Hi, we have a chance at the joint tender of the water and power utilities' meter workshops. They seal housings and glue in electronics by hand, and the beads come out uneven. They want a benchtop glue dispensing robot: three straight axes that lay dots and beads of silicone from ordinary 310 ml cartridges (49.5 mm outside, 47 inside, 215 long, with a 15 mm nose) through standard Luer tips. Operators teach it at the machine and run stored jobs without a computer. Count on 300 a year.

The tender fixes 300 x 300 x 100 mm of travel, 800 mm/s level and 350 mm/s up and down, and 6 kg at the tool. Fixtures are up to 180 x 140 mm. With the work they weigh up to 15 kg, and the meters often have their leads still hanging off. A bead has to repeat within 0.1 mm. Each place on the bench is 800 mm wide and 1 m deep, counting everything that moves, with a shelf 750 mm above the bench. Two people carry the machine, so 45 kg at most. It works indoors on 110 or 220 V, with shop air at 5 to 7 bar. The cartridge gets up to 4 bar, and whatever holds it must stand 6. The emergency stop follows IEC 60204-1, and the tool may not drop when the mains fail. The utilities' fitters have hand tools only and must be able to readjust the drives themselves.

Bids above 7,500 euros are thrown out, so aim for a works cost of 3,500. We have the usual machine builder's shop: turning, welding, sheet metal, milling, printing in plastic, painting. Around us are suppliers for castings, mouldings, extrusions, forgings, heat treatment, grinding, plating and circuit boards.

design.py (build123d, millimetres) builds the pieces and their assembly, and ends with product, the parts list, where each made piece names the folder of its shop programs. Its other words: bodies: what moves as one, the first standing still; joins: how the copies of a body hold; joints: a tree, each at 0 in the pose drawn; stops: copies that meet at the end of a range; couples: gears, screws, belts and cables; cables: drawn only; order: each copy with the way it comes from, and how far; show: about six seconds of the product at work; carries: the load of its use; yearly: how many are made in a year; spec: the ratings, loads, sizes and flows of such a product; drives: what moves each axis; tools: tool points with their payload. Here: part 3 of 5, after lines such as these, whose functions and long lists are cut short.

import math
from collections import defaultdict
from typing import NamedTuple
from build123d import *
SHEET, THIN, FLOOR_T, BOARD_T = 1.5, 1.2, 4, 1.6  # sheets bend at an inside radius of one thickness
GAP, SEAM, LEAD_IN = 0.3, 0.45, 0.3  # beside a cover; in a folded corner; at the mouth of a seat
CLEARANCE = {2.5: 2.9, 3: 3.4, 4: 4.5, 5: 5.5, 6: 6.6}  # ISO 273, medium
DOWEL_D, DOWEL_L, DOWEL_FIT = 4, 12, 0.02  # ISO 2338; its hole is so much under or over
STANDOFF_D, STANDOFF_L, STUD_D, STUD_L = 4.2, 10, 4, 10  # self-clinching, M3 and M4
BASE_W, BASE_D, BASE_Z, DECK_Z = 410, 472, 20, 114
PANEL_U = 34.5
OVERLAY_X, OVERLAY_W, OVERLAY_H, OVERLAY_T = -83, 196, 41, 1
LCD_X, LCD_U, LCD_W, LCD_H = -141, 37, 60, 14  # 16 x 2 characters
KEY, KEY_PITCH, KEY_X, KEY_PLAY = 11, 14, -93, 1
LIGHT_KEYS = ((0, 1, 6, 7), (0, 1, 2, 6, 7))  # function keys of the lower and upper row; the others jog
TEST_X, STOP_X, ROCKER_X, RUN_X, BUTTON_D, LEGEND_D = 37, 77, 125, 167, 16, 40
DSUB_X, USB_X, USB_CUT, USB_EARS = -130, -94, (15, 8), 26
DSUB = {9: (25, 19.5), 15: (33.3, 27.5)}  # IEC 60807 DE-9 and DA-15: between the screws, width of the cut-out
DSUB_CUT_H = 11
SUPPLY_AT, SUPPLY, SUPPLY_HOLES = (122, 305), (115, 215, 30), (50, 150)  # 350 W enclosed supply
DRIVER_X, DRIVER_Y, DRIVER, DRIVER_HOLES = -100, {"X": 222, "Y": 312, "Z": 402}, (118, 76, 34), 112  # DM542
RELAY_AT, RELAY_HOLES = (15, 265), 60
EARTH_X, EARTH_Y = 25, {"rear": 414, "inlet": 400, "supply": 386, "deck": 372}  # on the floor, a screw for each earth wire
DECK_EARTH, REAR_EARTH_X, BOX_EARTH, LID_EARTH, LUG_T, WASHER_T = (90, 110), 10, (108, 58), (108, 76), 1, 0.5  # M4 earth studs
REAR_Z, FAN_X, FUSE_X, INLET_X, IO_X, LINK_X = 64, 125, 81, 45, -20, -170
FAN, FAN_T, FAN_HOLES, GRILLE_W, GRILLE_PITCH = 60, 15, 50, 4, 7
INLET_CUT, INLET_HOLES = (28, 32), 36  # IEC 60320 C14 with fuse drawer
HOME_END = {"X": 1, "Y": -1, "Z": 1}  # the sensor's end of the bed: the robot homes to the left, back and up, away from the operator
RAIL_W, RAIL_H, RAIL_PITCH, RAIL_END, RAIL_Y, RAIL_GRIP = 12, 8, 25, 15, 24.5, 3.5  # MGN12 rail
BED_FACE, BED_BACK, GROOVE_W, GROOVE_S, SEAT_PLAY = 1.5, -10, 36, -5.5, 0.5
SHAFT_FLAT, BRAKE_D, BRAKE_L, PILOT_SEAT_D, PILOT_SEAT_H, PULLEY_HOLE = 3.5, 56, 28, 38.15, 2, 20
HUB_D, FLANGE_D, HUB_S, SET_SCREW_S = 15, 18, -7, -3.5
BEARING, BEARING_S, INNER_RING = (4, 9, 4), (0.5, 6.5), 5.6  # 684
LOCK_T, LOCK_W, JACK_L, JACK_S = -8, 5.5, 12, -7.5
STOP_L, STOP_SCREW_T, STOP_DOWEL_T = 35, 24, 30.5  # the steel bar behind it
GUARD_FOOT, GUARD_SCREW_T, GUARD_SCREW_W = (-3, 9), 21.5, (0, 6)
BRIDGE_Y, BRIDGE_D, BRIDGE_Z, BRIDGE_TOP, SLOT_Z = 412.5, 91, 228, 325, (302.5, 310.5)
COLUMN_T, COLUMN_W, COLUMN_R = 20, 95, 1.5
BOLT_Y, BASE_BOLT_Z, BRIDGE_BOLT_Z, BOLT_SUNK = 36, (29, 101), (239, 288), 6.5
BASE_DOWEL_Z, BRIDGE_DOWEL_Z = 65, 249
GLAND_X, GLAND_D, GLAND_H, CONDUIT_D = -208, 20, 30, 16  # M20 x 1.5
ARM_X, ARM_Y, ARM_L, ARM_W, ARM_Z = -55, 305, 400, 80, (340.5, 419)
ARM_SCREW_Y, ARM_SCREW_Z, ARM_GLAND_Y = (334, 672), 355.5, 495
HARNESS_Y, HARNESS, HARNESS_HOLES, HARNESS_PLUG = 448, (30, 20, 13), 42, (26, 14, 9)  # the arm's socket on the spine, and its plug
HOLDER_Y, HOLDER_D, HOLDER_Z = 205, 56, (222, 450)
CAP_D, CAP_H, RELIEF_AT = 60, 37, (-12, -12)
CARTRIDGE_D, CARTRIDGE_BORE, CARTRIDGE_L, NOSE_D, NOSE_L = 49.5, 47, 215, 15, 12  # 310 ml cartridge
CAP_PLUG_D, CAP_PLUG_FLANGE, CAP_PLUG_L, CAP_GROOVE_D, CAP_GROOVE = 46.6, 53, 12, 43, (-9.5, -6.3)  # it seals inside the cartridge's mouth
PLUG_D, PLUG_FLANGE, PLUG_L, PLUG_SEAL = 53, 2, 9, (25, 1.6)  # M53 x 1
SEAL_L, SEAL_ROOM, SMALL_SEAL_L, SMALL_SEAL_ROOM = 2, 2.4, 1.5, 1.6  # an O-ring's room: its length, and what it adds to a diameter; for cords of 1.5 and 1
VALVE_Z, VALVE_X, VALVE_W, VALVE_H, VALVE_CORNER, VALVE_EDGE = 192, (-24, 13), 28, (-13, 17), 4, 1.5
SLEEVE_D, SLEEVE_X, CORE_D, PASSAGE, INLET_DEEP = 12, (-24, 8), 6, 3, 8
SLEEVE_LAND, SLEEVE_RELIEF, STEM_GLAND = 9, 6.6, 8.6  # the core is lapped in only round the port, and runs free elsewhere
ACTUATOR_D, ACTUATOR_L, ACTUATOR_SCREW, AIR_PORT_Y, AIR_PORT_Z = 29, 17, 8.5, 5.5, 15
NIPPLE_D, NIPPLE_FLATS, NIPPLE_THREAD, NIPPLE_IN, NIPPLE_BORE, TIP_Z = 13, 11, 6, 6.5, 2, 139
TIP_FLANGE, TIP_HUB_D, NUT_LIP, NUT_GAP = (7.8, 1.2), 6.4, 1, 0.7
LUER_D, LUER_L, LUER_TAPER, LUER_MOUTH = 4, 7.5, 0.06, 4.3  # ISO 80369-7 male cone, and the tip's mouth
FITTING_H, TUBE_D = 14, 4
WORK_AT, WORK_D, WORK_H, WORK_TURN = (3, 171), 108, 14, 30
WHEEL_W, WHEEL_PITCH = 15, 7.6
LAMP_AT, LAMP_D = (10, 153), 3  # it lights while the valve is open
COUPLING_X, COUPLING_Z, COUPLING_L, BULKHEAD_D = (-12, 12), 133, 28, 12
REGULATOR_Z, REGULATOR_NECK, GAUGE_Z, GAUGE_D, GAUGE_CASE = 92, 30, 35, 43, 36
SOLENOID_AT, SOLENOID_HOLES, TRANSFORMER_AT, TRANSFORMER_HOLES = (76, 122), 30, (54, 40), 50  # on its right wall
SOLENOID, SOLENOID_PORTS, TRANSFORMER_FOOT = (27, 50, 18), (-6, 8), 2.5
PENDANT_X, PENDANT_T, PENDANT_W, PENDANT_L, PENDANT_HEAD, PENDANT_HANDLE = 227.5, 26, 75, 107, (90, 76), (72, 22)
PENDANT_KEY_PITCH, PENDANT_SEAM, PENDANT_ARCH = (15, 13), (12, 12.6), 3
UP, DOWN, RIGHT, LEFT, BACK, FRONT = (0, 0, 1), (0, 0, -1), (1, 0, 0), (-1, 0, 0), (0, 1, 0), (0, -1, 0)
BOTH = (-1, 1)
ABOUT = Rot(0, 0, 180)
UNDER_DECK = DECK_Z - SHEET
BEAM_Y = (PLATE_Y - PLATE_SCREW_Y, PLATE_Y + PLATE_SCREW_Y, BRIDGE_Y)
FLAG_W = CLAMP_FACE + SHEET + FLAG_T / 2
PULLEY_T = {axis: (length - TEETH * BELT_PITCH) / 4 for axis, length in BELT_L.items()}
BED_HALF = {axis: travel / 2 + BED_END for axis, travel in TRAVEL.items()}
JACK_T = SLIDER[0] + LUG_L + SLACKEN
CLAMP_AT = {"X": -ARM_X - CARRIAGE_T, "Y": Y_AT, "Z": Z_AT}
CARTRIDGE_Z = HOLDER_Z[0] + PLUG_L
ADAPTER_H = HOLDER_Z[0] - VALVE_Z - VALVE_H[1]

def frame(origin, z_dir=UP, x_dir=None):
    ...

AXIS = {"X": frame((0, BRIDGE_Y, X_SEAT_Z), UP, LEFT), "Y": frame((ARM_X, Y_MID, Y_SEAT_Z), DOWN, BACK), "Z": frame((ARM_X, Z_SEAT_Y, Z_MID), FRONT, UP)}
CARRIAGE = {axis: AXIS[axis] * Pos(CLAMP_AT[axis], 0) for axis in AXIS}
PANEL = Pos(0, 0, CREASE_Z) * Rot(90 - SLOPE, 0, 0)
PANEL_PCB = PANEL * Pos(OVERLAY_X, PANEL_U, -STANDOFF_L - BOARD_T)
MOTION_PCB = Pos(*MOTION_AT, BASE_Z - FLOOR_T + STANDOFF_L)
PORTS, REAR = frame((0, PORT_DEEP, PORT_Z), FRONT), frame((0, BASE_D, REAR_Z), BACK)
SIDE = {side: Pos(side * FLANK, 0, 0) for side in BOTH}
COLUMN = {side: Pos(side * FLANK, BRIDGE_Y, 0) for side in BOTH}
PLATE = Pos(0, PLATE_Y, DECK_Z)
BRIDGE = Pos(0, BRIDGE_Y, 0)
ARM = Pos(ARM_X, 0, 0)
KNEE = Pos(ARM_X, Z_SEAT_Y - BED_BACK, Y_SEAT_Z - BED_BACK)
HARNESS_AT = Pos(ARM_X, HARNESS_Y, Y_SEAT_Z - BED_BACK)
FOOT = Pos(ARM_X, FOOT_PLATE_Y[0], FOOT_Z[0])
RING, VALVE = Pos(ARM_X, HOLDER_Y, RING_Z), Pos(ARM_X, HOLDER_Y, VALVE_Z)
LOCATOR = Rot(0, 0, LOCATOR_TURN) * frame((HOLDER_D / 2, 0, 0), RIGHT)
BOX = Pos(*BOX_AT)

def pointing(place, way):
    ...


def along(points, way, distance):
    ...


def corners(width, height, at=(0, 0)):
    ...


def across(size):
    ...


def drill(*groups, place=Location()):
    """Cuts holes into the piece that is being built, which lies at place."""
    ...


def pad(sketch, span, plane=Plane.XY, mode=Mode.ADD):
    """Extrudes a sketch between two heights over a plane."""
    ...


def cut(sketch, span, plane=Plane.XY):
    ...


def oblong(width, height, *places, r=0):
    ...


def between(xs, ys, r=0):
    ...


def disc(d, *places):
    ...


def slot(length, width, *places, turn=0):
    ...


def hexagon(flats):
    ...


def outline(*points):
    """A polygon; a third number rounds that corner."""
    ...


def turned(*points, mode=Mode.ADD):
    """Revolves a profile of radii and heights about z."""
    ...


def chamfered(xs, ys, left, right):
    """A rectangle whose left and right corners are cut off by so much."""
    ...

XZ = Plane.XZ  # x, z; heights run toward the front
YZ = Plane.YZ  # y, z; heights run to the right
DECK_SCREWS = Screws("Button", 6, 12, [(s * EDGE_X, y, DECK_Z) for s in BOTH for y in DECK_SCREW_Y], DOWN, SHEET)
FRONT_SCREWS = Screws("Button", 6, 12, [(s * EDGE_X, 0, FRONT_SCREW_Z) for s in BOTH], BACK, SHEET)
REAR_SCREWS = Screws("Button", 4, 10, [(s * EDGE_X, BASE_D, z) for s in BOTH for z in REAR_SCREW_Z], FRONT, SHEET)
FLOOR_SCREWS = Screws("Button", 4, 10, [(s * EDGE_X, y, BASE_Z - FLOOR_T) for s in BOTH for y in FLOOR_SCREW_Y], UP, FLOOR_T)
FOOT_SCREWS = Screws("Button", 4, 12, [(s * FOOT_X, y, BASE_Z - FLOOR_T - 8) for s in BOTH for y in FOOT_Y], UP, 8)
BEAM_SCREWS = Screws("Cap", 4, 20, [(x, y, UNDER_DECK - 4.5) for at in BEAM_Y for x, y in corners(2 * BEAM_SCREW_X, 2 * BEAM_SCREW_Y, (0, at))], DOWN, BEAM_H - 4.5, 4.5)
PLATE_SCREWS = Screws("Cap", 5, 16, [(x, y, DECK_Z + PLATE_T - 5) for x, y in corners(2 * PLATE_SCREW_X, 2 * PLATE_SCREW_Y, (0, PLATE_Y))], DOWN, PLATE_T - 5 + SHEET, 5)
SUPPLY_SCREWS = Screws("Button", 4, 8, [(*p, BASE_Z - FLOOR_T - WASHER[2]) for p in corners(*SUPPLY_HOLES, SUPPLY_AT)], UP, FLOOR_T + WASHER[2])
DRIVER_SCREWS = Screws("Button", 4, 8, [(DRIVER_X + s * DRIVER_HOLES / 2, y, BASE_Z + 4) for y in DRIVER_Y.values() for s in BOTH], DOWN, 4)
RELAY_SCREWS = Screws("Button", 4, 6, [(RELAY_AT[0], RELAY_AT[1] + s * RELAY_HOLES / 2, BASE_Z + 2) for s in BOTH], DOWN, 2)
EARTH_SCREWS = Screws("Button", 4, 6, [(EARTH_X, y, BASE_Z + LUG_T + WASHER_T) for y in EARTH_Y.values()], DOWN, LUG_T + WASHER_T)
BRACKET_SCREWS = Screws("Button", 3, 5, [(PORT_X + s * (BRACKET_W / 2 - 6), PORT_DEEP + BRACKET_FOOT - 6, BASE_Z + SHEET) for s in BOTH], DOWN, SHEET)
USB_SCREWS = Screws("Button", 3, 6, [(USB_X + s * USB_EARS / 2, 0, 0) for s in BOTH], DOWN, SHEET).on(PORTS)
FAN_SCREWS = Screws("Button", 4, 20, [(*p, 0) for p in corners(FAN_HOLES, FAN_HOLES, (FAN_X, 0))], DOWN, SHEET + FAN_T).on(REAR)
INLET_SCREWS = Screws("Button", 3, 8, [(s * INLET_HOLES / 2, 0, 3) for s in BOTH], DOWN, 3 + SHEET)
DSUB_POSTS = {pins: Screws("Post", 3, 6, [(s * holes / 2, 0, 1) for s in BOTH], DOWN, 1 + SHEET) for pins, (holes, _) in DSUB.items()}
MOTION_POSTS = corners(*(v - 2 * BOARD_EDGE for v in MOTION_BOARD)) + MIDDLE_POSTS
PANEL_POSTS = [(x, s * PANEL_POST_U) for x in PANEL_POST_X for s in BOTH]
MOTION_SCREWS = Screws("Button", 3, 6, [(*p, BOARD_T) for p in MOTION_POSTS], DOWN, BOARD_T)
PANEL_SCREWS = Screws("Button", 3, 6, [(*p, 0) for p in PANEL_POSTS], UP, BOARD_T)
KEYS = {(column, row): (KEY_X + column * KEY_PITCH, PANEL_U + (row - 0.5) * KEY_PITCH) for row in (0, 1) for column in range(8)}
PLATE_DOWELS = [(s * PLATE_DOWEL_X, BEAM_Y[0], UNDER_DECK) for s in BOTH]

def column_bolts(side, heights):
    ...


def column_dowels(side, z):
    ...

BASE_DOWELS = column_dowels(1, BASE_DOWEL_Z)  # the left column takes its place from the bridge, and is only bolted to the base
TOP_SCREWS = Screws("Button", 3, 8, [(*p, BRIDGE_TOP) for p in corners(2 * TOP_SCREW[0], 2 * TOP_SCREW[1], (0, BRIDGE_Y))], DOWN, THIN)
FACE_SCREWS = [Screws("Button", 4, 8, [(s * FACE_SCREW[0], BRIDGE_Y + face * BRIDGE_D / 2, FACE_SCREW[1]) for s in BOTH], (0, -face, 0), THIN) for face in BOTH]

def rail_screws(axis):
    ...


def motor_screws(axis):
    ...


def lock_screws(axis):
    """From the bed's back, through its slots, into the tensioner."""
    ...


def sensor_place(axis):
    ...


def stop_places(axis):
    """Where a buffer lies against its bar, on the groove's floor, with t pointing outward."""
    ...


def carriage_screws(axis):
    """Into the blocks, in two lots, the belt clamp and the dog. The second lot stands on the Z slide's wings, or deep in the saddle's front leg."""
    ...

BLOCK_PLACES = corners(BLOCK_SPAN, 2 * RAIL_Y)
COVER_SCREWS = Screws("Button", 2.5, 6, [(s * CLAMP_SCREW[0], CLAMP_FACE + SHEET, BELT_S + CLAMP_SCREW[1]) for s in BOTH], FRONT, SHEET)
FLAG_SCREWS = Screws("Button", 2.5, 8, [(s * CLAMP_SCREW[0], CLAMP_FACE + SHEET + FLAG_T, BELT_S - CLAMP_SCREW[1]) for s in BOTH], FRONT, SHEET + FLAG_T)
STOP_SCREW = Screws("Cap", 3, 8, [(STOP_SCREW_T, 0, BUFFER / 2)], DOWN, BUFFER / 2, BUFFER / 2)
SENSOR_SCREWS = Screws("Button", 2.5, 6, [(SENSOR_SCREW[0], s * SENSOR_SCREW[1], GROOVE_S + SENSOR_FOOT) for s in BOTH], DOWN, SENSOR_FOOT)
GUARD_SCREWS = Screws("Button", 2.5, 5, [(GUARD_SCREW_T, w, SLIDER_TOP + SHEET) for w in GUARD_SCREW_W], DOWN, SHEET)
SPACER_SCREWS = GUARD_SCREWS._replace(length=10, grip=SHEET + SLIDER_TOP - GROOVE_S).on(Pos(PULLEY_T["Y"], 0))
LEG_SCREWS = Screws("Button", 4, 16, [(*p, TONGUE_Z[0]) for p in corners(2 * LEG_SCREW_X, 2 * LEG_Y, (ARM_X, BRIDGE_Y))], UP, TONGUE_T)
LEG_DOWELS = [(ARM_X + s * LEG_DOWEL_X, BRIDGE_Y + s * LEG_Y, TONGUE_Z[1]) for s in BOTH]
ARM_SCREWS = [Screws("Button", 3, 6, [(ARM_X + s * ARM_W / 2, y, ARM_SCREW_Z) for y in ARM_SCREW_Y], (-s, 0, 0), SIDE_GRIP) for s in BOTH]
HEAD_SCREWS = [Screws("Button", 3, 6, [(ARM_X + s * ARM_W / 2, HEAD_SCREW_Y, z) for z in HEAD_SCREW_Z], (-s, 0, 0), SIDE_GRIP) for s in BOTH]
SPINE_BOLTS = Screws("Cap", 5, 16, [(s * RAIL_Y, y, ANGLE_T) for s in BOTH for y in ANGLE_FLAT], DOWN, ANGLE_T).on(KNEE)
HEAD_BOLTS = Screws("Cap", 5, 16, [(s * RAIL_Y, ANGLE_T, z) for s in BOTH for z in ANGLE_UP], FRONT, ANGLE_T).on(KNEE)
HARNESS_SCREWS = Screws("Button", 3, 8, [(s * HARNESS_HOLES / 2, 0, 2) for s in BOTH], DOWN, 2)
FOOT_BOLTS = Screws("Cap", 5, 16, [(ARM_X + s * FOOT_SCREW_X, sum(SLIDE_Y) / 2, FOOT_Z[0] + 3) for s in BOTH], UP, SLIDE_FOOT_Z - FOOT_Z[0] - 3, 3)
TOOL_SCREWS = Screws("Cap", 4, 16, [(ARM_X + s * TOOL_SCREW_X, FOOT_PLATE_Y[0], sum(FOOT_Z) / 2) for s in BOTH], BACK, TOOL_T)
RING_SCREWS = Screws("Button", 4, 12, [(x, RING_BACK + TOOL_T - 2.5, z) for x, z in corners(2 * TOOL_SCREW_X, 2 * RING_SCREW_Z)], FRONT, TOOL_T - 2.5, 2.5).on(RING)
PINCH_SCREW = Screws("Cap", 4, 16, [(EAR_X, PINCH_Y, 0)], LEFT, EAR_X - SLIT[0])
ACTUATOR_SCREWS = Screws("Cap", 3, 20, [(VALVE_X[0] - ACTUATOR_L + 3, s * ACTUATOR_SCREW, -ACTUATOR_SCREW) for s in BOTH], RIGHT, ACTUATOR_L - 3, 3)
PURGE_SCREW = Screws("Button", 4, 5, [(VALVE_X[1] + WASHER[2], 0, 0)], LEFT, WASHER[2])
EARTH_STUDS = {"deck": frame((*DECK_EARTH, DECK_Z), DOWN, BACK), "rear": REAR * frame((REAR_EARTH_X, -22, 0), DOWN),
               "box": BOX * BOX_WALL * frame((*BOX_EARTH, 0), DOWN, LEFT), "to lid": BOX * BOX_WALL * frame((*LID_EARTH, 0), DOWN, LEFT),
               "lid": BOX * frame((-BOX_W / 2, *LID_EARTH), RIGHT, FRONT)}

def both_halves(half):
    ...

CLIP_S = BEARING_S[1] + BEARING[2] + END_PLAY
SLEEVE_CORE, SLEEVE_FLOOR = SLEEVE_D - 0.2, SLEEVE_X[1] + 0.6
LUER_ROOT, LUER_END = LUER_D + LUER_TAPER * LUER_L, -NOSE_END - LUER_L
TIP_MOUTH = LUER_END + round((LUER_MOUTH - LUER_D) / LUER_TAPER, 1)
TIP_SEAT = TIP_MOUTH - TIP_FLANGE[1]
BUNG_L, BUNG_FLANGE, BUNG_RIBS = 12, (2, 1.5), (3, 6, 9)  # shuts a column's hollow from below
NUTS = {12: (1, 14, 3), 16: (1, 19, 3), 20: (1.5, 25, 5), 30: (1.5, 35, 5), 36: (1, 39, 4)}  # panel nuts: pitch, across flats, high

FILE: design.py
def plug_nose(play):
    """One cut corner keys it."""
    half, low, top = HARNESS_PLUG[0] / 2 - 1 + play, 3 - play, HARNESS[2] - 3 + play
    return outline((-half, low), (half, low), (half, top - 2), (half - 2, top), (-half, top))


def make_harness_socket():
    wide, long, high = HARNESS
    with BuildPart() as piece:
        pad(oblong(wide, long), (0, high))
        pad(slot(HARNESS_HOLES + 8, 8), (0, 2))
        cut(plug_nose(0.1), (-long / 2, 0), XZ)
        cut(between(across(7), (long / 2 - 7, long / 2 - 2.9)), (high - 1, high))
        drill(HARNESS_SCREWS.clear())
    return piece.part


def make_harness_plug():
    """Its latch drops into a notch of the socket."""
    (wide, long, high), face, top = HARNESS_PLUG, HARNESS[1] / 2, HARNESS[2]
    with BuildPart() as piece:
        pad(oblong(wide, high, (0, top / 2)), (-face - long, -face), XZ)
        pad(plug_nose(0), (-face, -0.5), XZ)
        pad(outline((face + long, top - 3), (face + long, top + 1.3), (face - 6, top + 1.3), (face - 6, top + 0.1), (face - 3, top - 0.6), (face - 3, top + 0.1),
                    (face + long - 3, top + 0.1), (face + long - 3, top - 3)), across(6), YZ)
    return piece.part


# ---------------------------------------------------------------- bought pieces: electrics
TERMINALS = ("L", "N", "E", "-1", "-2", "-3", "+1", "+2", "+3")
TERMINAL_PITCH, TERMINAL_D, TERMINAL_H = 9.5, 14, 18


def make_supply():
    wide, long, high = SUPPLY
    with BuildPart() as piece:
        pad(oblong(wide, long), (0, high))
        cut(between((2 - wide / 2, wide / 2 - 2), (-long / 2, TERMINAL_D - long / 2)), (TERMINAL_H, high))
        pad(oblong(1.2, TERMINAL_D, *(((k - 4.5) * TERMINAL_PITCH, (TERMINAL_D - long) / 2) for k in range(10))), (TERMINAL_H, TERMINAL_H + 5))
        cut(disc(58, (15, 60)) - disc(24, (15, 60)) + slot(40, 4, *((0, -70 + 8 * k) for k in range(8))), (high - 1.5, high))
        cut(disc(4, *corners(*SUPPLY_HOLES)), (0, 5))
    return piece.part


def make_driver():
    long, wide, high = DRIVER
    with BuildPart() as piece:
        pad(oblong(long, wide), (0, 4))
        pad(between(across(long - 18), (-wide / 2, wide / 2 - 12)), (4, high))
        cut(oblong(long, 3, *((0, 6 * k - wide / 2) for k in range(1, 5))), (high - 10, high))
        cut(disc(CLEARANCE[4], *((s * DRIVER_HOLES / 2, 0) for s in BOTH)), (0, 4))
    return piece.part


DRIVER_PLUGS, DRIVER_PLUG_H = {"motor": -30, "power": -6, "step": 28}, 22


def make_driver_terminals():
    with BuildPart() as piece:
        pad(oblong(84, 12, (0, DRIVER[1] / 2 - 6)), (4, DRIVER_PLUG_H - 4))
        pad(oblong(18, 10, *((x, DRIVER[1] / 2 - 6) for x in DRIVER_PLUGS.values())), (DRIVER_PLUG_H - 4, DRIVER_PLUG_H))
    return piece.part


RELAY_H = 40


def make_relay():
    with BuildPart() as piece:
        pad(oblong(14, RELAY_HOLES + 9, r=3), (0, 2))
        pad(oblong(33, 50, r=2), (0, RELAY_H - 6))
        pad(oblong(6.3, 2, *((s * 8, y) for s in BOTH for y in (-16, 16))), (RELAY_H - 6, RELAY_H))
        cut(disc(CLEARANCE[4], *((0, s * RELAY_HOLES / 2) for s in BOTH)), (0, 2))
    return piece.part


FUSE_L, FUSE_TAB = 32, 3


def make_fuse_holder():
    with BuildPart() as piece:
        turned((0, 6 - FUSE_L), (5, 6 - FUSE_L), (5, -9), (BULKHEAD_D / 2, -9), (BULKHEAD_D / 2, 0), (7.5, 0), (7.5, 3), (6, 3), (6, 10, 1), (0, 10))
        pad(oblong(1, 4.8, *((s * FUSE_TAB, 0) for s in BOTH)), (-FUSE_L, 6 - FUSE_L))
        cut(oblong(8, 1.2), (8.5, 10))
    return piece.part


def make_earth_lug():
    with BuildPart() as piece:
        pad(slot(20, 9, (5.5, 0)) - disc(4.3), (0, LUG_T))
        pad(oblong(6, 8, (11, 0)), (LUG_T, 6))
    return piece.part


def make_toothed_washer():
    with BuildPart() as piece:
        pad(disc(8) - disc(4.3), (0, WASHER_T))
        with PolarLocations(4, 8):
            Box(2, 1, 2, mode=Mode.SUBTRACT)
    return piece.part


def make_earth_stud():
    with BuildPart() as piece:
        turned((0, 0), (STUD_D / 2, 0), (STUD_D / 2, STUD_L - 0.4), (STUD_D / 2 - 0.4, STUD_L), (0, STUD_L))
    return piece.part


def make_fan():
    with BuildPart() as piece:
        pad(oblong(FAN, FAN, r=4) - disc(FAN - 3) - disc(4.3, *corners(FAN_HOLES, FAN_HOLES)), (-FAN_T, 0))
        pad(disc(26), (1 - FAN_T, -1))
        for turn in (0, 60, 120):
            pad(slot(FAN - 1, 7, turn=turn), (-9, -7))
    return piece.part


INLET_L = 36


def make_inlet():
    with BuildPart() as piece:
        pad(oblong(INLET_CUT[0] + 3, INLET_CUT[1] + 3, r=2) + slot(INLET_HOLES + 8, 12), (0, 3))
        pad(oblong(INLET_CUT[0] - 0.5, INLET_CUT[1] - 0.5, r=2), (6 - INLET_L, 0))
        pad(oblong(2, 5, (-7, 0), (7, 0), (0, -9)), (-INLET_L, 6 - INLET_L))
        cut(chamfered(across(24), (-13, 3), 3, 3) - oblong(2, 4, (-7, -3), (7, -3), (0, -7)), (-13, 3))
        cut(oblong(22, 7, (0, 10)), (2, 3))
        drill(INLET_SCREWS.clear())
    return piece.part


def make_dsub_shell(pins):
    holes, wide = DSUB[pins]
    with BuildPart() as piece:
        pad(oblong(holes + 6, 12.5, r=1), (0, 1))
        pad(oblong(wide - 0.5, DSUB_CUT_H - 0.5, r=2), (-10, 0))
        drill(DSUB_POSTS[pins].clear())
    return piece.part


def make_socket_post():
    with BuildPart() as piece:
        pad(hexagon(4.75), (0, 5))
        pad(disc(3), (-DSUB_POSTS[9].length, 0))
        cut(disc(2.8), (1, 5))
    return piece.part


def make_dsub_insert(pins):
    half, upper = DSUB[pins][1] / 2 - 1.2, (pins + 1) // 2
    with BuildPart() as piece:
        pad(outline((1.4 - half, -4, 2), (half - 1.4, -4, 2), (half, 4, 2), (-half, 4, 2)), (1, 7))
        cut(disc(1.1, *(((k - (n - 1) / 2) * 2.77, y) for n, y in ((upper, 1.42), (upper - 1, -1.42)) for k in range(n))), (3, 7))
    return piece.part


def make_usb_socket():
    with BuildPart() as piece:
        pad(slot(USB_EARS + 8, 10) - disc(3, *((s * USB_EARS / 2, 0) for s in BOTH)), (-6, 0))
        pad(oblong(18, 10, r=2), (-24, -6))
        pad(oblong(USB_CUT[0] - 0.4, USB_CUT[1] - 0.4, r=0.5), (0, SHEET + 0.5))
        cut(oblong(12.5, 5.1) - oblong(11, 1.8, (0, 1.2)), (-7, SHEET + 0.5))
    return piece.part


def make_key():
    with BuildPart() as piece:
        pad(oblong(6, 6), (0, 4))
        pad(disc(3.5), (4, STANDOFF_L - 3))
        pad(oblong(KEY, KEY, r=1), (STANDOFF_L - 3, STANDOFF_L + OVERLAY_T + 0.8))
    return piece.part


def make_display():
    with BuildPart() as piece:
        pad(oblong(LCD_W + 4, LCD_H + 10), (0, STANDOFF_L - SHEET - GAP))
        pad(oblong(LCD_W, LCD_H, r=1), (STANDOFF_L - SHEET - GAP, STANDOFF_L + OVERLAY_T - 0.2))
    return piece.part


BUTTON_L = 28


def make_button_body(collar):
    with BuildPart() as piece:
        turned((0, 6 - BUTTON_L), (7, 6 - BUTTON_L), (7, -10), (BUTTON_D / 2, -10), (BUTTON_D / 2, 0), (9.5, 0), (9.5, collar, 1), (0, collar))
        pad(oblong(2, 3, (-3, 0), (3, 0)), (-BUTTON_L, 6 - BUTTON_L))
    return piece.part


def make_button_cap():
    with BuildPart() as piece:
        turned((0, 5), (7, 5), (7, 8, 1.5), (0, 8))
    return piece.part


def make_stop_head():
    with BuildPart() as piece:
        turned((0, 11), (11, 11), (14.5, 14), (14.5, 23, 2), (9.5, 24), (9, 23.4), (0, 23.4))
        with PolarLocations(15, 16), Locations((0, 0, 18)):
            Cylinder(1, 12, mode=Mode.SUBTRACT)
    return piece.part


def snap_in(wide, high, deep):
    """A bezel and a body that snaps into a cut-out of this size with two barbs."""
    pad(oblong(wide + 3, high + 2.4, r=1), (0, 2))
    pad(oblong(wide - 0.2, high - 0.2), (-deep, 0))
    for s in BOTH:
        pad(outline((s * (wide / 2 - 1), -SHEET), (s * (wide / 2 + 0.4), -SHEET), (s * (wide / 2 - 0.1), -SHEET - 5), (s * (wide / 2 - 1), -SHEET - 5)), across(high / 3), XZ)


ROCKER_L = 24


def make_rocker_body(size):
    with BuildPart() as piece:
        snap_in(*size, ROCKER_L - 7)
        pad(oblong(4.8, 2, *corners(size[0] / 2, size[1] / 2)), (-ROCKER_L, 7 - ROCKER_L))
    return piece.part


def make_rocker(wide, long):
    with BuildPart() as piece:
        pad(outline((-long / 2, 2), (long / 2, 2), (long / 2, 3), (0, 3.6), (1 - long / 2, 6.5)), across(wide), YZ)
    return piece.part


WHEELS_L = 24


def make_push_wheels(digits):
    rows = [(k - (digits - 1) / 2) * WHEEL_PITCH for k in range(digits)]
    with BuildPart() as piece:
        snap_in(WHEEL_W, digits * WHEEL_PITCH, WHEELS_L)
        pad(oblong(2.5, 5, *((s * 5.5, y) for s in BOTH for y in rows)), (2, 3.5))
        cut(oblong(4.5, 4, *((0, y) for y in rows)), (1, 2))
    return piece.part


def make_lamp():
    with BuildPart() as piece:
        turned((0, 0), (1.9, 0), (1.9, 1), (LAMP_D / 2, 1), (LAMP_D / 2, 5.16, 1.4), (0, 5.16))
        pad(oblong(0.5, 0.5, *((s * 1.25, 0) for s in BOTH)), (-4, 0))
    return piece.part


def make_transformer():
    with BuildPart() as piece:
        pad(oblong(TRANSFORMER_HOLES + 8, 16, r=2) - disc(CLEARANCE[3], *((s * TRANSFORMER_HOLES / 2, 0) for s in BOTH)), (-TRANSFORMER_FOOT, 0))
        pad(oblong(41, 17), (-33, 0))
        pad(oblong(27, 34, r=4), (-27, -6))
    return piece.part


# ---------------------------------------------------------------- bought pieces: air, glue and pendant
BULKHEAD_IN = 16


def make_bulkhead(out, bore):
    """A coupling, air inlet, gland or socket on an M12 x 1 barrel."""
    with BuildPart() as piece:
        pad(hexagon(14), (0, 4))
        turned((0, -BULKHEAD_IN), (4.5, -BULKHEAD_IN), (4.5, -9), (BULKHEAD_D / 2, -9), (BULKHEAD_D / 2, 0), (5, 0), (5, 6), (7, 6), (7, 0.6 * out), (5, 0.6 * out), (5, out, 1), (0, out))
        cut(disc(bore), (-BULKHEAD_IN, out))
    return piece.part


VENT_VALVE_L = 34


def make_vent_valve():
    """Slid back, its sleeve shuts off the regulator and lets the cartridge's air out; it is drawn open, in one piece."""
    with BuildPart() as piece:
        add(make_bulkhead(VENT_VALVE_L, 4.2))
        pad(disc(20) - disc(10), (8, 22))
    return piece.part


TEE_H, TEE_L = 14, 28


def make_air_tee():
    with BuildPart() as piece:
        pad(hexagon(8), (0, 4))
        turned((0, -3), (2.5, -3), (2.5, 0), (3.5, 0), (3.5, TEE_H), (0, TEE_H))
        pad(disc(9, (0, TEE_H)), across(TEE_L), XZ)
        cut(disc(TUBE_D + 0.1, (0, TEE_H)), across(TEE_L), XZ)
        cut(disc(2.5), (-3, TEE_H))
    return piece.part


REGULATOR_L, REGULATOR_PORTS, REGULATOR_GAUGE, BARB = 38, {"in": (-8, -12), "cartridge": (-12, 12)}, 22, 6


def make_regulator():
    with BuildPart() as piece:
        pad(oblong(REGULATOR_L, REGULATOR_L, r=4), (-REGULATOR_L, 0))
        pad(disc(7, *REGULATOR_PORTS.values()), (-REGULATOR_L - BARB, -REGULATOR_L))
        pad(disc(7, (0, -REGULATOR_GAUGE)), (0, REGULATOR_L / 2 + BARB), XZ)
        turned((0, 0), (REGULATOR_NECK / 2, 0), (REGULATOR_NECK / 2, 9), (11, 9), (11, 12), (14, 12), (12.5, 33, 2), (0, 33))
        with PolarLocations(14.2, 12), Locations((0, 0, 25)):
            Cylinder(1.5, 18, mode=Mode.SUBTRACT)
    return piece.part


GAUGE_L = 28


def make_gauge_case():
    with BuildPart() as piece:
        turned((0, -GAUGE_L), (4, -GAUGE_L), (4, -18), (GAUGE_CASE / 2, -18), (GAUGE_CASE / 2, 0), (GAUGE_D / 2, 0), (GAUGE_D / 2, 5, 2), (GAUGE_D / 2 - 3.5, 5), (GAUGE_D / 2 - 3.5, 2), (0, 2))
        pad(disc(1.5), (2, 4.2))
        pad(disc(6, (0, -SHEET - REGULATOR_GAUGE)), (-2 * BARB, 0), XZ)
    return piece.part


def make_gauge_dial():
    with BuildPart() as piece:
        pad(disc(GAUGE_D - 7) - disc(2), (2, 3))
        with PolarLocations(15, 11, -45, 297), Locations((0, 0, 3)):
            Box(3, 0.7, 0.8, mode=Mode.SUBTRACT)
    return piece.part


def make_gauge_hand():
    with BuildPart() as piece:
        pad(outline((-6, -1.2), (14, -0.3), (14, 0.3), (-6, 1.2)) + disc(4.5) - disc(1.49), (3.2, 4))
    return piece.part


def make_solenoid_valve():
    wide, long, thick = SOLENOID
    with BuildPart() as piece:
        pad(oblong(wide, long), (-thick, 0))
        pad(oblong(wide - 4, 32, (0, -long / 2 - 16), r=3), (-thick, -1))
        pad(disc(7, *((y, -thick / 2) for y in SOLENOID_PORTS)), (-wide / 2 - BARB, -wide / 2), YZ)
        cut(disc(5), (-thick, 5 - thick))
        cut(disc(CLEARANCE[3], *((0, s * SOLENOID_HOLES / 2) for s in BOTH)), (-thick, 0))
    return piece.part


def make_air_fitting():
    with BuildPart() as piece:
        pad(hexagon(8), (0, 4))
        turned((0, -3), (2.5, -3), (2.5, 0), (3.9, 0), (3.9, FITTING_H - 3), (3, FITTING_H - 3), (3, FITTING_H - 1), (4.2, FITTING_H - 1), (4.2, FITTING_H), (0, FITTING_H))
        cut(disc(2.5), (-3, FITTING_H))
        cut(disc(TUBE_D + 0.1), (3, FITTING_H))
    return piece.part


def make_relief_valve():
    with BuildPart() as piece:
        pad(hexagon(8), (0, 3))
        turned((0, -3), (2.5, -3), (2.5, 0), (3, 0), (3, 5, 1), (0, 5))
    return piece.part


VANE_X, STEM_D, STEM_L = (VALVE_X[0] - 13, VALVE_X[0] - 4), 4, 8


def make_actuator_case():
    span = (VALVE_X[0] - ACTUATOR_L, VALVE_X[0])
    with BuildPart() as piece:
        pad(disc(ACTUATOR_D) + between(across(21), (0, AIR_PORT_Z)), span, YZ)
        cut(disc(12.1), (VANE_X[0] - 0.05, VANE_X[1] + 0.05), YZ)
        cut(disc(STEM_D + 0.06), span, YZ)
        cut(disc(5, *((sum(span) / 2, s * AIR_PORT_Y) for s in BOTH)), (AIR_PORT_Z - 5, AIR_PORT_Z))
        drill(ACTUATOR_SCREWS.clear())
    return piece.part


def stem(play):
    return disc(STEM_D + play) - oblong(STEM_D + 1, 2, (0, STEM_D / 2 + 0.5 + play / 2))


def make_actuator_shaft():
    with BuildPart() as piece:
        pad(disc(STEM_D), (VALVE_X[0] - ACTUATOR_L, VALVE_X[0]), YZ)
        pad(disc(12), VANE_X, YZ)
        pad(stem(0), (VALVE_X[0], VALVE_X[0] + STEM_L), YZ)
    return piece.part


def make_valve_sleeve():
    with BuildPart() as piece:
        pad(disc(SLEEVE_D - 0.04) - disc(SLEEVE_RELIEF), SLEEVE_X, YZ)
        pad(disc(SLEEVE_RELIEF) - disc(CORE_D), across(SLEEVE_LAND), YZ)
        cut(disc(STEM_GLAND), (SLEEVE_X[0], SLEEVE_X[0] + SEAL_L), YZ)
        cut(disc(PASSAGE), across(SLEEVE_D))
    return piece.part


def make_valve_core():
    """It stands shut, with its port across the passage. Its lapped play of a few microns is drawn as 0.04."""
    with BuildPart() as piece:
        pad(disc(CORE_D - 0.04), (VALVE_X[0] + 0.1, SLEEVE_FLOOR - 0.2), YZ)
        cut(stem(0.03), (VALVE_X[0], VALVE_X[0] + STEM_L + 0.5), YZ)
        cut(disc(PASSAGE), across(CORE_D), XZ)
    return piece.part


def make_tip():
    end, flange, hub = TIP_Z - VALVE_Z - VALVE_H[0], TIP_FLANGE[0] / 2, TIP_HUB_D / 2
    with BuildPart() as piece:
        turned((LUER_MOUTH / 2, TIP_MOUTH), (flange, TIP_MOUTH), (flange, TIP_SEAT), (hub, TIP_SEAT), (hub - 0.3, LUER_END - 3), (0.65, end), (0.3, end), (LUER_D / 2, LUER_END - 1), (LUER_D / 2, LUER_END))
    return piece.part


def make_cartridge():
    out, bore, nose = CARTRIDGE_D / 2, CARTRIDGE_BORE / 2, NOSE_D / 2
    with BuildPart() as piece:
        turned((3, -NOSE_L), (nose, -NOSE_L), (nose, 0), (out, 0, 2), (out, CARTRIDGE_L), (bore, CARTRIDGE_L), (bore, 1.5), (nose - 1.5, 1.5), (nose - 1.5, 1.5 - NOSE_L), (3, 1.5 - NOSE_L))
    return piece.part


def make_cartridge_piston():
    out, top = CARTRIDGE_BORE / 2, CARTRIDGE_L - 16
    with BuildPart() as piece:
        turned((0, top - 16), (out, top - 16), (out, top), (out - 1, top), (out - 1, top - 14.5), (0, top - 14.5))
    return piece.part


def make_workpiece():
    out = WORK_D / 2
    with BuildPart() as piece:
        turned((14, 0), (36, 0), (out - 5, WORK_H - 5), (out, WORK_H - 5), (out, WORK_H, 1), (out - 4, WORK_H), (out - 4, WORK_H - 2), (out - 7, WORK_H - 2), (34, 3), (22, 3), (22, 8), (14, 8))
        with PolarLocations(out + 2, 4), Locations((0, 0, WORK_H - 3)):
            Cylinder(6.5, 4)
            Cylinder(2.2, 4, mode=Mode.SUBTRACT)
    return piece.part


def pendant_bezel():
    half, top = PENDANT_HEAD[0] / 2 - 7, PENDANT_HEAD[1] - 9
    return outline((-half, 6, 4), (half, 6, 4), (half, top, 4), (0, top + 3 * PENDANT_ARCH, 120), (-half, top, 4))


def make_pendant_case():
    (wide, high), (grip, rise) = PENDANT_HEAD, PENDANT_HANDLE
    with BuildPart() as piece:
        shell = both_halves([(PENDANT_W / 2, -PENDANT_L, 7), (PENDANT_W / 2, 0), (wide / 2, 0, 4), (wide / 2, high, 8), (grip / 4, high + PENDANT_ARCH, 60)])
        pad(shell, (0, PENDANT_T))
        fillet(piece.edges().group_by(Axis.Z)[-1] + piece.edges().group_by(Axis.Z)[0], 2.5)
        cut(shell - offset(shell, -0.5, kind=Kind.INTERSECTION, mode=Mode.PRIVATE), PENDANT_SEAM)
        pad(outline((-grip / 2, high - 2), (grip / 2, high - 2), (grip / 2 - 7, high + rise, 7), (7 - grip / 2, high + rise, 7))
            - outline((8 - grip / 2, high - 2), (grip / 2 - 8, high - 2), (grip / 2 - 13, high + rise - 7, 3), (13 - grip / 2, high + rise - 7, 3)), (8, 17))
        cut(pendant_bezel(), (PENDANT_T - 1, PENDANT_T))
        cut(oblong(PENDANT_W - 12, PENDANT_L - 8, (0, -PENDANT_L / 2 + 1), r=2), (PENDANT_T - 1, PENDANT_T))
        for y in (-72, -86):
            cut(oblong(1.6, 1.2, *((s * PENDANT_W / 2, y) for s in BOTH)), (0, PENDANT_T))
        cut(oblong(DSUB[9][1], DSUB_CUT_H, (0, PENDANT_T / 2), r=2), (PENDANT_L - 7, PENDANT_L), XZ)
    return piece.part


def make_pendant_screen():
    wide, high = PENDANT_HEAD
    with BuildPart() as piece:
        pad(pendant_bezel(), (PENDANT_T - 1, PENDANT_T))
        cut(oblong(wide - 26, high - 34, (0, high / 2), r=4), (PENDANT_T - 0.5, PENDANT_T))
    return piece.part


def make_pendant_keys(first, rows):
    across_pitch, down = PENDANT_KEY_PITCH
    heights = [-4 - (first + k + 0.5) * down for k in range(rows)]
    with BuildPart() as piece:
        pad(between(across(PENDANT_W - 13), (heights[0] + down / 2, heights[-1] - down / 2)), (PENDANT_T - 1, PENDANT_T - 0.2))
        pad(oblong(across_pitch - 3, down - 3, *(((k - 1.5) * across_pitch, y) for k in range(4) for y in heights), r=1.5), (PENDANT_T - 0.2, PENDANT_T + 1))
    return piece.part


# ---------------------------------------------------------------- where the copies stand, in the order of assembly
PLACES, BODIES, JOINS, SCREW_SIZES = defaultdict(list), defaultdict(list, frame=[]), [], {}
HERE = Location()


def copies(piece, body, *places):
    first = len(PLACES[piece]) + 1
    PLACES[piece] += places
    names = [f"{piece}-{first + k}" for k in range(len(places))]
    BODIES[body] += names
    return names


def put(names, way=None, travel=30, place=HERE):
    return {"put": names, "from": pointing(place, way), "travel": travel} if way else {"put": names}


def built_aside(name, steps, way, travel, place=HERE):
    return [{"group": name, "steps": steps}, put([f"@{name}"], way, travel, place)]


def screwed(screws, body, place=HERE):
    screws = screws.on(place)
    piece, out = f"{screws.kind} screw M{screws.m}x{screws.length}", tuple(-v for v in screws.way)
    SCREW_SIZES[piece] = screws[:3]
    return put(copies(piece, body, *(frame(p, out) for p in screws.heads)), out, screws.length + screws.sunk + 2)


def nutted(screws, place=HERE):
    screws = screws.on(place)
    return put(copies(f"Nut M{screws.m}", "frame", *(frame(p, screws.way) for p in along(screws.heads, screws.way, screws.grip))), screws.way, screws.length - screws.grip + 1)


def bolted(screws, place=HERE):
    return [screwed(screws, "frame", place), nutted(screws, place)]


def washers(piece, screws, body, place=HERE):
    screws = screws.on(place)
    return put(copies(piece, body, *(frame(p, screws.way) for p in screws.heads)), tuple(-v for v in screws.way), 5)


def joined(names, to, how):
    JOINS.extend([name, to, how] for name in names)
    return names


def dowelled(mouths, way, body, into):
    """Dowels stand half out of their holes, toward way."""
    return put(joined(copies("Dowel", body, *(frame(p, way) for p in along(mouths, way, -DOWEL_L / 2))), into, "press"), way, DOWEL_L)


def standoffs(places, into):
    return put(joined(copies("Standoff", "frame", *places), into, "press"), DOWN, 15, places[0])


def through_panel(names, d, place, body="frame", sheet=SHEET):
    """A part goes in from the front, and its nut on from behind."""
    nut = copies(f"Panel nut M{d}", body, place * Pos(0, 0, -sheet - NUTS[d][2]))
    return [put(names, UP, 45, place), put(nut, DOWN, 28, place)]


def snapped(names, place, into):
    joined(names[:1], into, "snap")
    return put(names, UP, 35, place)


def d_socket(name, pins, place):
    return [put(copies(f"{name} shell", "frame", place) + copies(f"{name} insert", "frame", place), UP, 20, place),
            put(copies("Socket post", "frame", *(place * Pos(p) for p in DSUB_POSTS[pins].heads)), UP, 8, place), nutted(DSUB_POSTS[pins], place)]


def mains_inlet(place):
    return [put(copies("Mains inlet", "frame", place), UP, 45, place), *bolted(INLET_SCREWS, place)]


def earthed(name, sheet, stud="Earth stud"):
    """A stud in a sheet whose paint is masked there, with its lug, toothed washer and nut."""
    place = EARTH_STUDS[name]
    stack = (("Earth lug", SHEET), ("Toothed washer", SHEET + LUG_T), (f"Nut M{STUD_D}", SHEET + LUG_T + WASHER_T))
    return [put(joined(copies(stud, "frame", place), sheet, "press"), DOWN, 12, place), *(put(copies(piece, "frame", place * Pos(0, 0, z)), UP, 10, place) for piece, z in stack)]


def on_panel(x, lift=0):
    return PANEL * Pos(x, PANEL_U, lift)


def deck_steps():
    cover, board = copies("Deck cover", "frame", HERE), copies("Panel board", "frame", PANEL_PCB)
    on_board = PANEL * Pos(0, 0, -STANDOFF_L)
    keys = [copies("Function key" if column in LIGHT_KEYS[row] else "Jog key", "frame", on_board * Pos(*at))[0] for (column, row), at in KEYS.items()]
    keys += copies("Display", "frame", on_board * Pos(LCD_X, LCD_U))
    steps = [put(cover), standoffs([PANEL * Pos(OVERLAY_X + x, PANEL_U + u) * Rot(180, 0, 0) for x, u in PANEL_POSTS], cover[0]),
             *earthed("deck", cover[0]), put(joined(copies("Keypad overlay", "frame", PANEL), cover[0], "glue"), UP, 10, PANEL),
             *built_aside("keypad", [put(board), put(joined(keys, board[0], "solder"), UP, 15, PANEL)], DOWN, 20, PANEL), screwed(PANEL_SCREWS, "frame", PANEL_PCB)]
    for place in (on_panel(TEST_X), on_panel(RUN_X)):
        steps += through_panel(copies("Button body", "frame", place) + copies("Button cap", "frame", place), BUTTON_D, place)
    stop, rocker = on_panel(STOP_X, 1), on_panel(ROCKER_X)
    return [*steps, put(copies("Stop legend ring", "frame", on_panel(STOP_X)), UP, 10, PANEL),
            *through_panel(copies("Stop body", "frame", stop) + copies("Stop head", "frame", stop), BUTTON_D, on_panel(STOP_X)),
            snapped(copies("Power switch body", "frame", rocker) + copies("Power switch rocker", "frame", rocker), rocker, cover[0])]


def base_steps():
    floor = copies("Floor", "frame", HERE)
    ports = [put(copies("Port bracket", "frame", HERE)), *d_socket("Pendant socket", 9, PORTS * Pos(DSUB_X, 0)),
             put(copies("USB socket", "frame", PORTS * Pos(USB_X, 0, -SHEET)), BACK, 10), screwed(USB_SCREWS, "frame")]
    drivers = [Pos(DRIVER_X, y, BASE_Z) for y in DRIVER_Y.values()]
    return [put(floor), standoffs([MOTION_PCB * Pos(*p, -STANDOFF_L) for p in MOTION_POSTS], floor[0]),
            put(copies("Right side plate", "frame", SIDE[1]) + copies("Left side plate", "frame", SIDE[-1]), UP), screwed(FLOOR_SCREWS, "frame"),
            put(copies("Rubber foot", "frame", *(Pos(*p[:2]) for p in FOOT_SCREWS.heads)), DOWN), screwed(FOOT_SCREWS, "frame"),
            put(copies("Power supply", "frame", Pos(*SUPPLY_AT, BASE_Z)), UP, 100), washers("Washer", SUPPLY_SCREWS, "frame"), screwed(SUPPLY_SCREWS, "frame"),
            *(put(copies("Stepper driver", "frame", p) + copies("Driver terminals", "frame", p), UP, 100) for p in drivers), screwed(DRIVER_SCREWS, "frame"),
            put(copies("Stop relay", "frame", Pos(*RELAY_AT, BASE_Z)), UP, 100), screwed(RELAY_SCREWS, "frame"),
            put(copies("Earth lug", "frame", *(Pos(EARTH_X, y, BASE_Z) for y in EARTH_Y.values())), UP, 100), washers("Toothed washer", EARTH_SCREWS, "frame"), screwed(EARTH_SCREWS, "frame"),
            put(copies("Motion board", "frame", MOTION_PCB), UP, 100), screwed(MOTION_SCREWS, "frame", MOTION_PCB),
            *built_aside("ports", ports, UP, 100), screwed(BRACKET_SCREWS, "frame"),
            put(copies("Cross beam", "frame", *(Pos(0, y, UNDER_DECK) for y in BEAM_Y)), UP), screwed(BEAM_SCREWS, "frame")]


def closing_steps():
    """The base is closed once the leads of bridge and arm are plugged in."""
    link, fuse = REAR * Pos(LINK_X, 0), REAR * Pos(FUSE_X, 0)
    rear = [put(copies("Rear panel", "frame", HERE)), *earthed("rear", "Rear panel-1"), *through_panel(copies("Fuse holder", "frame", fuse), BULKHEAD_D, fuse),
            put(copies("Fan", "frame", REAR * Pos(FAN_X, 0, -SHEET)), FRONT), *bolted(FAN_SCREWS),
            *mains_inlet(REAR * Pos(INLET_X, 0)), *d_socket("Signal socket", 15, REAR * Pos(IO_X, 0)), *through_panel(copies("Cord gland", "frame", link), BULKHEAD_D, link)]
    plate = [put(copies("Work plate", "frame", PLATE)), dowelled(PLATE_DOWELS, DOWN, "frame", "Work plate-1")]
    return [*built_aside("rear", rear, BACK, 50), screwed(REAR_SCREWS, "frame"),
            *built_aside("deck", deck_steps(), FRONT, BASE_D + 10), screwed(DECK_SCREWS, "frame"), screwed(FRONT_SCREWS, "frame"),
            *built_aside("plate", plate, UP, 30), screwed(PLATE_SCREWS, "frame")]


LINKS = {"X": ("frame", "saddle"), "Y": ("arm", "saddle"), "Z": ("arm", "slide")}  # what carries the bed, and what carries the blocks
DRIVE = {}

def axis_steps(axis, bed, carriage):
    at, on, (fixed, moving), t = AXIS[axis], CARRIAGE[axis], LINKS[axis], PULLEY_T[axis]
    size, rotor, idler_body = "Z" if axis == "Z" else "Long", f"{axis} rotor", f"{axis} idler"
    idle, shaft = at * Pos(-t, 0), at * Pos(t, 0)
    face = shaft * Pos(0, 0, BED_BACK) * ABOUT
    slider, pin, idler = copies("Tensioner", fixed, idle), copies("Idler pin", fixed, idle), copies("Idler", idler_body, idle)
    bearings = [copies("Bearing inner ring", fixed, idle * Pos(0, 0, s))
                + joined(copies("Bearing outer ring", idler_body, idle * Pos(0, 0, s)), idler[0], "press") for s in BEARING_S]
    tensioner = [put(slider), put(joined(pin, slider[0], "press"), UP, 10, at),
                 *built_aside(f"{axis} idler wheel", [put(idler), put(bearings[0], DOWN, 8, at), put(bearings[1], UP, 8, at)], UP, 16, at),
                 put(copies("E-clip", fixed, idle * Pos(0, 0, CLIP_S)), LEFT, 8, at),
                 put(copies("Jack screw", fixed, idle * frame((JACK_T - JACK_L, 0, JACK_S), LEFT)), LEFT, 12, at)]
    motor = (copies("Braked stator", fixed, face) + copies("Braked rotor", rotor, face) + copies("Brake", fixed, face) if axis == "Z"
             else copies("Stator", fixed, face) + copies("Rotor", rotor, face))
    hub = face * Pos(0, 0, -BED_BACK)
    pulley = copies("Pulley", rotor, hub)
    grubs = [put(copies("Set screw", rotor, hub * frame(Vector(way) * (SHAFT_FLAT + 4) + Vector(0, 0, SET_SCREW_S), way)), way, 8, hub) for way in (RIGHT, BACK)]
    clamp, dog, sensor = copies("Belt clamp", moving, on), copies("Stop dog", moving, on), at * sensor_place(axis)
    flag = on if HOME_END[axis] > 0 else on * Pos(0, 2 * FLAG_W) * ABOUT
    clamp_steps = [put(clamp), put(copies("Clamp cover", moving, on), BACK, 10, at), screwed(COVER_SCREWS, moving, on), put(copies("Home flag", moving, flag), BACK, 10, at), screwed(FLAG_SCREWS, moving, on)]
    inner, outer, bolts, dog_bolt = carriage_screws(axis)
    belt, buffers, stops = copies(f"{size} belt", fixed, at), [], []
    for place in (at * p for p in stop_places(axis)):
        bar, pin = copies("Buffer stop", fixed, place), copies("Dowel", fixed, place * Pos(STOP_DOWEL_T, 0, BED_BACK - GROOVE_S))
        buffers += joined(copies("Buffer", fixed, place), bar[0], "glue")
        stops += [put(joined(pin, f"{bed}-1", "press"), UP, 20, at), *built_aside(f"{axis} stop {len(buffers)}", [put(bar), put(buffers[-1:], LEFT, 5, place)], UP, 20, at), screwed(STOP_SCREW, fixed, place)]
    guards = [put(copies("Guard spacer", fixed, *(shaft * Pos(GUARD_SCREW_T, w) for w in GUARD_SCREW_W)), UP, 20, at), put(copies("Pulley guard", fixed, shaft, idle * ABOUT), UP, 20, at),
              screwed(SPACER_SCREWS, fixed, at), screwed(GUARD_SCREWS, fixed, idle * ABOUT)] if axis == "Y" else []
    DRIVE[axis] = {"motor": motor[:2], "pulley": pulley[0], "idler": idler[0], "clamp": clamp[0], "dog": dog[0], "belt": belt[0], "buffers": buffers}
    carriage_steps = [put(copies(carriage, moving, on)), *built_aside(f"{axis} clamp", clamp_steps, DOWN, 10, at), screwed(bolts, moving, on), put(dog, DOWN, 10, at), screwed(dog_bolt, moving, on)]
    return [put(copies(bed, fixed, at)), put(copies(f"{size} rail", fixed, *(at * Pos(0, s * RAIL_Y) for s in BOTH)), UP, 15, at), screwed(rail_screws(axis), fixed, at),
            put(copies("Home sensor", fixed, sensor), UP, 15, at), screwed(SENSOR_SCREWS, fixed, sensor), *stops,
            put(copies("Guide block", moving, *(on * Pos(*p) for p in BLOCK_PLACES)), LEFT, BED_HALF[axis] + CLAMP_AT[axis] + 60, at),
            *built_aside(f"{axis} tensioner", tensioner, UP, 25, at), screwed(lock_screws(axis), fixed, at),
            *built_aside(f"{axis} drive", [put(motor), put(pulley, UP, 22, at), *grubs], DOWN, 80, at), screwed(motor_screws(axis), fixed, at),
            *built_aside(f"{axis} carriage", carriage_steps, UP, 25, at),
            {"put": belt, "in_place": "threaded"},  # the clamp is closed on the endless belt at the bench; with the tensioner slid in, the belt drops over the flanges
            screwed(inner, moving, on), screwed(outer, moving, on), *guards]


def bridge_steps():
    gland = Pos(GLAND_X, BRIDGE_Y, BRIDGE_TOP)
    bridge = axis_steps("X", "X bed", "Carriage") + [dowelled(column_dowels(s, BRIDGE_DOWEL_Z), (s, 0, 0), "frame", "X bed-1") for s in BOTH]
    top = [put(copies("Bridge top cover", "frame", BRIDGE)), *through_panel(copies("Conduit gland", "frame", gland), GLAND_D, gland, sheet=THIN)]
    return [dowelled(BASE_DOWELS, RIGHT, "frame", "Right side plate-1"), put(copies("Right column", "frame", COLUMN[1]), RIGHT), screwed(column_bolts(1, BASE_BOLT_Z), "frame"),
            *built_aside("bridge", bridge, LEFT, 20), screwed(column_bolts(1, BRIDGE_BOLT_Z), "frame"),
            put(copies("Left column", "frame", COLUMN[-1]), LEFT), screwed(column_bolts(-1, BASE_BOLT_Z + BRIDGE_BOLT_Z), "frame"),
            *(put(joined(copies("Column plug", "frame", COLUMN[s] * Pos(s * COLUMN_T / 2, 0, BASE_Z)), column, "press"), DOWN, BUNG_L + 1) for s, column in ((1, "Right column-1"), (-1, "Left column-1"))),
            put(copies("Bridge lower cover", "frame", BRIDGE), DOWN, 80), *(screwed(s, "frame") for s in FACE_SCREWS),
            *built_aside("bridge top", top, UP, 30), screwed(TOP_SCREWS, "frame")]


def arm_steps():
    gland = Pos(ARM_X, ARM_GLAND_Y, ARM_Z[1])
    cover = [put(copies("Arm cover", "arm", ARM)), *through_panel(copies("Conduit gland", "arm", gland), GLAND_D, gland, "arm", THIN)]
    hood = copies("Head cover", "arm", ARM)
    arm = [*axis_steps("Y", "Arm spine", "Saddle"), dowelled(LEG_DOWELS, DOWN, "saddle", "Saddle-1"), put(copies("Head bracket", "arm", KNEE), UP, 40), screwed(SPINE_BOLTS, "arm"),
           *built_aside("head", axis_steps("Z", "Z bed", "Z slide"), FRONT, 100), {"put": screwed(HEAD_BOLTS, "arm")["put"], "path": [[0, 110, 0], [0, 0, 140]]},
           put(copies("Harness socket", "arm", HARNESS_AT), UP, 70), screwed(HARNESS_SCREWS, "arm", HARNESS_AT), put(joined(copies("Harness plug", "arm", HARNESS_AT), "Harness socket-1", "snap"), BACK, 15),
           {"group": "arm hood", "steps": cover}, {"put": ["@arm hood"], "path": [[0, 0, 10], [0, 80, 0], [0, 0, 80]]}, *(screwed(s, "arm") for s in ARM_SCREWS),
           *built_aside("head hood", [put(hood), put(joined(copies("Head lid", "arm", ARM), hood[0], "weld"), BACK, 140)], UP, 220), *(screwed(s, "arm") for s in HEAD_SCREWS)]
    return [*built_aside("arm", arm, UP, 120), screwed(LEG_SCREWS, "saddle")]


def on_holder(z):
    return Pos(ARM_X, HOLDER_Y, z)


AIR_PORTS = [VALVE * Pos(VALVE_X[0] - ACTUATOR_L / 2, s * AIR_PORT_Y, AIR_PORT_Z) for s in BOTH]


def o_ring(piece, place, z, way, travel=12):
    return put(copies(piece, "slide", place * Pos(0, 0, z)), way, travel)


def tool_steps():
    foot, outlet = on_holder(HOLDER_Z[0]), on_holder(VALVE_Z + VALVE_H[0])
    body, tube = copies("Valve body", "slide", VALVE), copies("Holder tube", "slide", foot * Pos(0, 0, PLUG_FLANGE))
    nipple = [put(copies("Needle nipple", "slide", outlet)), o_ring("Nipple seal", outlet, SMALL_SEAL_L / 2, UP)]
    adapter = [put(copies("Valve adapter", "slide", foot)), o_ring("Adapter seal", foot, SEAL_L / 2, UP), o_ring("Inlet seal", foot, -ADAPTER_H - SEAL_L / 2, DOWN)]
    plug = [put(copies("Holder plug", "slide", foot)), o_ring("Shoulder seal", foot, PLUG_L - PLUG_SEAL[1] / 2, UP)]
    valve = [put(body), put(joined(copies("Valve sleeve", "slide", VALVE), body[0], "glue"), LEFT, 40), put(copies("Valve core", "valve core", VALVE), LEFT, 40),
             put(copies("Stem seal", "slide", VALVE * frame((SLEEVE_X[0] + SEAL_L / 2, 0, 0), RIGHT)), LEFT, 10),
             put(copies("Actuator case", "slide", VALVE) + copies("Actuator shaft", "valve core", VALVE), LEFT, 15), screwed(ACTUATOR_SCREWS, "slide", VALVE),
             washers("Sealing washer", PURGE_SCREW, "slide", VALVE), screwed(PURGE_SCREW, "slide", VALVE), put(copies("Air fitting", "slide", *AIR_PORTS), UP, 10), *built_aside("nipple", nipple, DOWN, 10),
             put(copies("Tip", "slide", outlet), DOWN, 12), put(copies("Tip nut", "slide", outlet), DOWN, 40)]
    top = on_holder(HOLDER_Z[1])
    cap = [put(copies("Cap plug", "slide", top)), o_ring("Cap seal", top, sum(CAP_GROOVE) / 2, DOWN), put(copies("Air fitting", "slide", top) + copies("Relief valve", "slide", top * Pos(*RELIEF_AT)), UP, 10)]
    clamp = joined(copies("Holder clamp", "slide", RING), tube[0], "clamp")
    mount = [put(copies("Slide foot", "slide", FOOT)), put(copies("Tool plate", "slide", FOOT), FRONT, 10), screwed(TOOL_SCREWS, "slide")]
    # The valve ends at any angle on its threads: the holder is turned until the actuator points left, and only then pinched.
    tool = [put(tube), *built_aside("plug", plug, DOWN, 15), put(clamp, UP, 130), put(copies("Locating screw", "slide", RING * LOCATOR), UP, 8, LOCATOR),
            *built_aside("adapter", adapter, DOWN, 12), *built_aside("valve", valve, DOWN, 15), screwed(PINCH_SCREW, "slide", RING),
            put(copies("Cartridge", "slide", on_holder(CARTRIDGE_Z)) + copies("Cartridge piston", "slide", on_holder(CARTRIDGE_Z)), UP, CARTRIDGE_L + NOSE_L + 5),
            *built_aside("cap", cap, UP, CAP_PLUG_L), put(copies("Holder cap", "slide", top), UP, CAP_H + FITTING_H + 5), *built_aside("mount", mount, BACK, 10), screwed(RING_SCREWS, "slide")]
    return [*built_aside("tool", tool, FRONT, 60), screwed(FOOT_BOLTS, "slide")]


def on_box(face, *at):
    return BOX * face * Pos(*at)
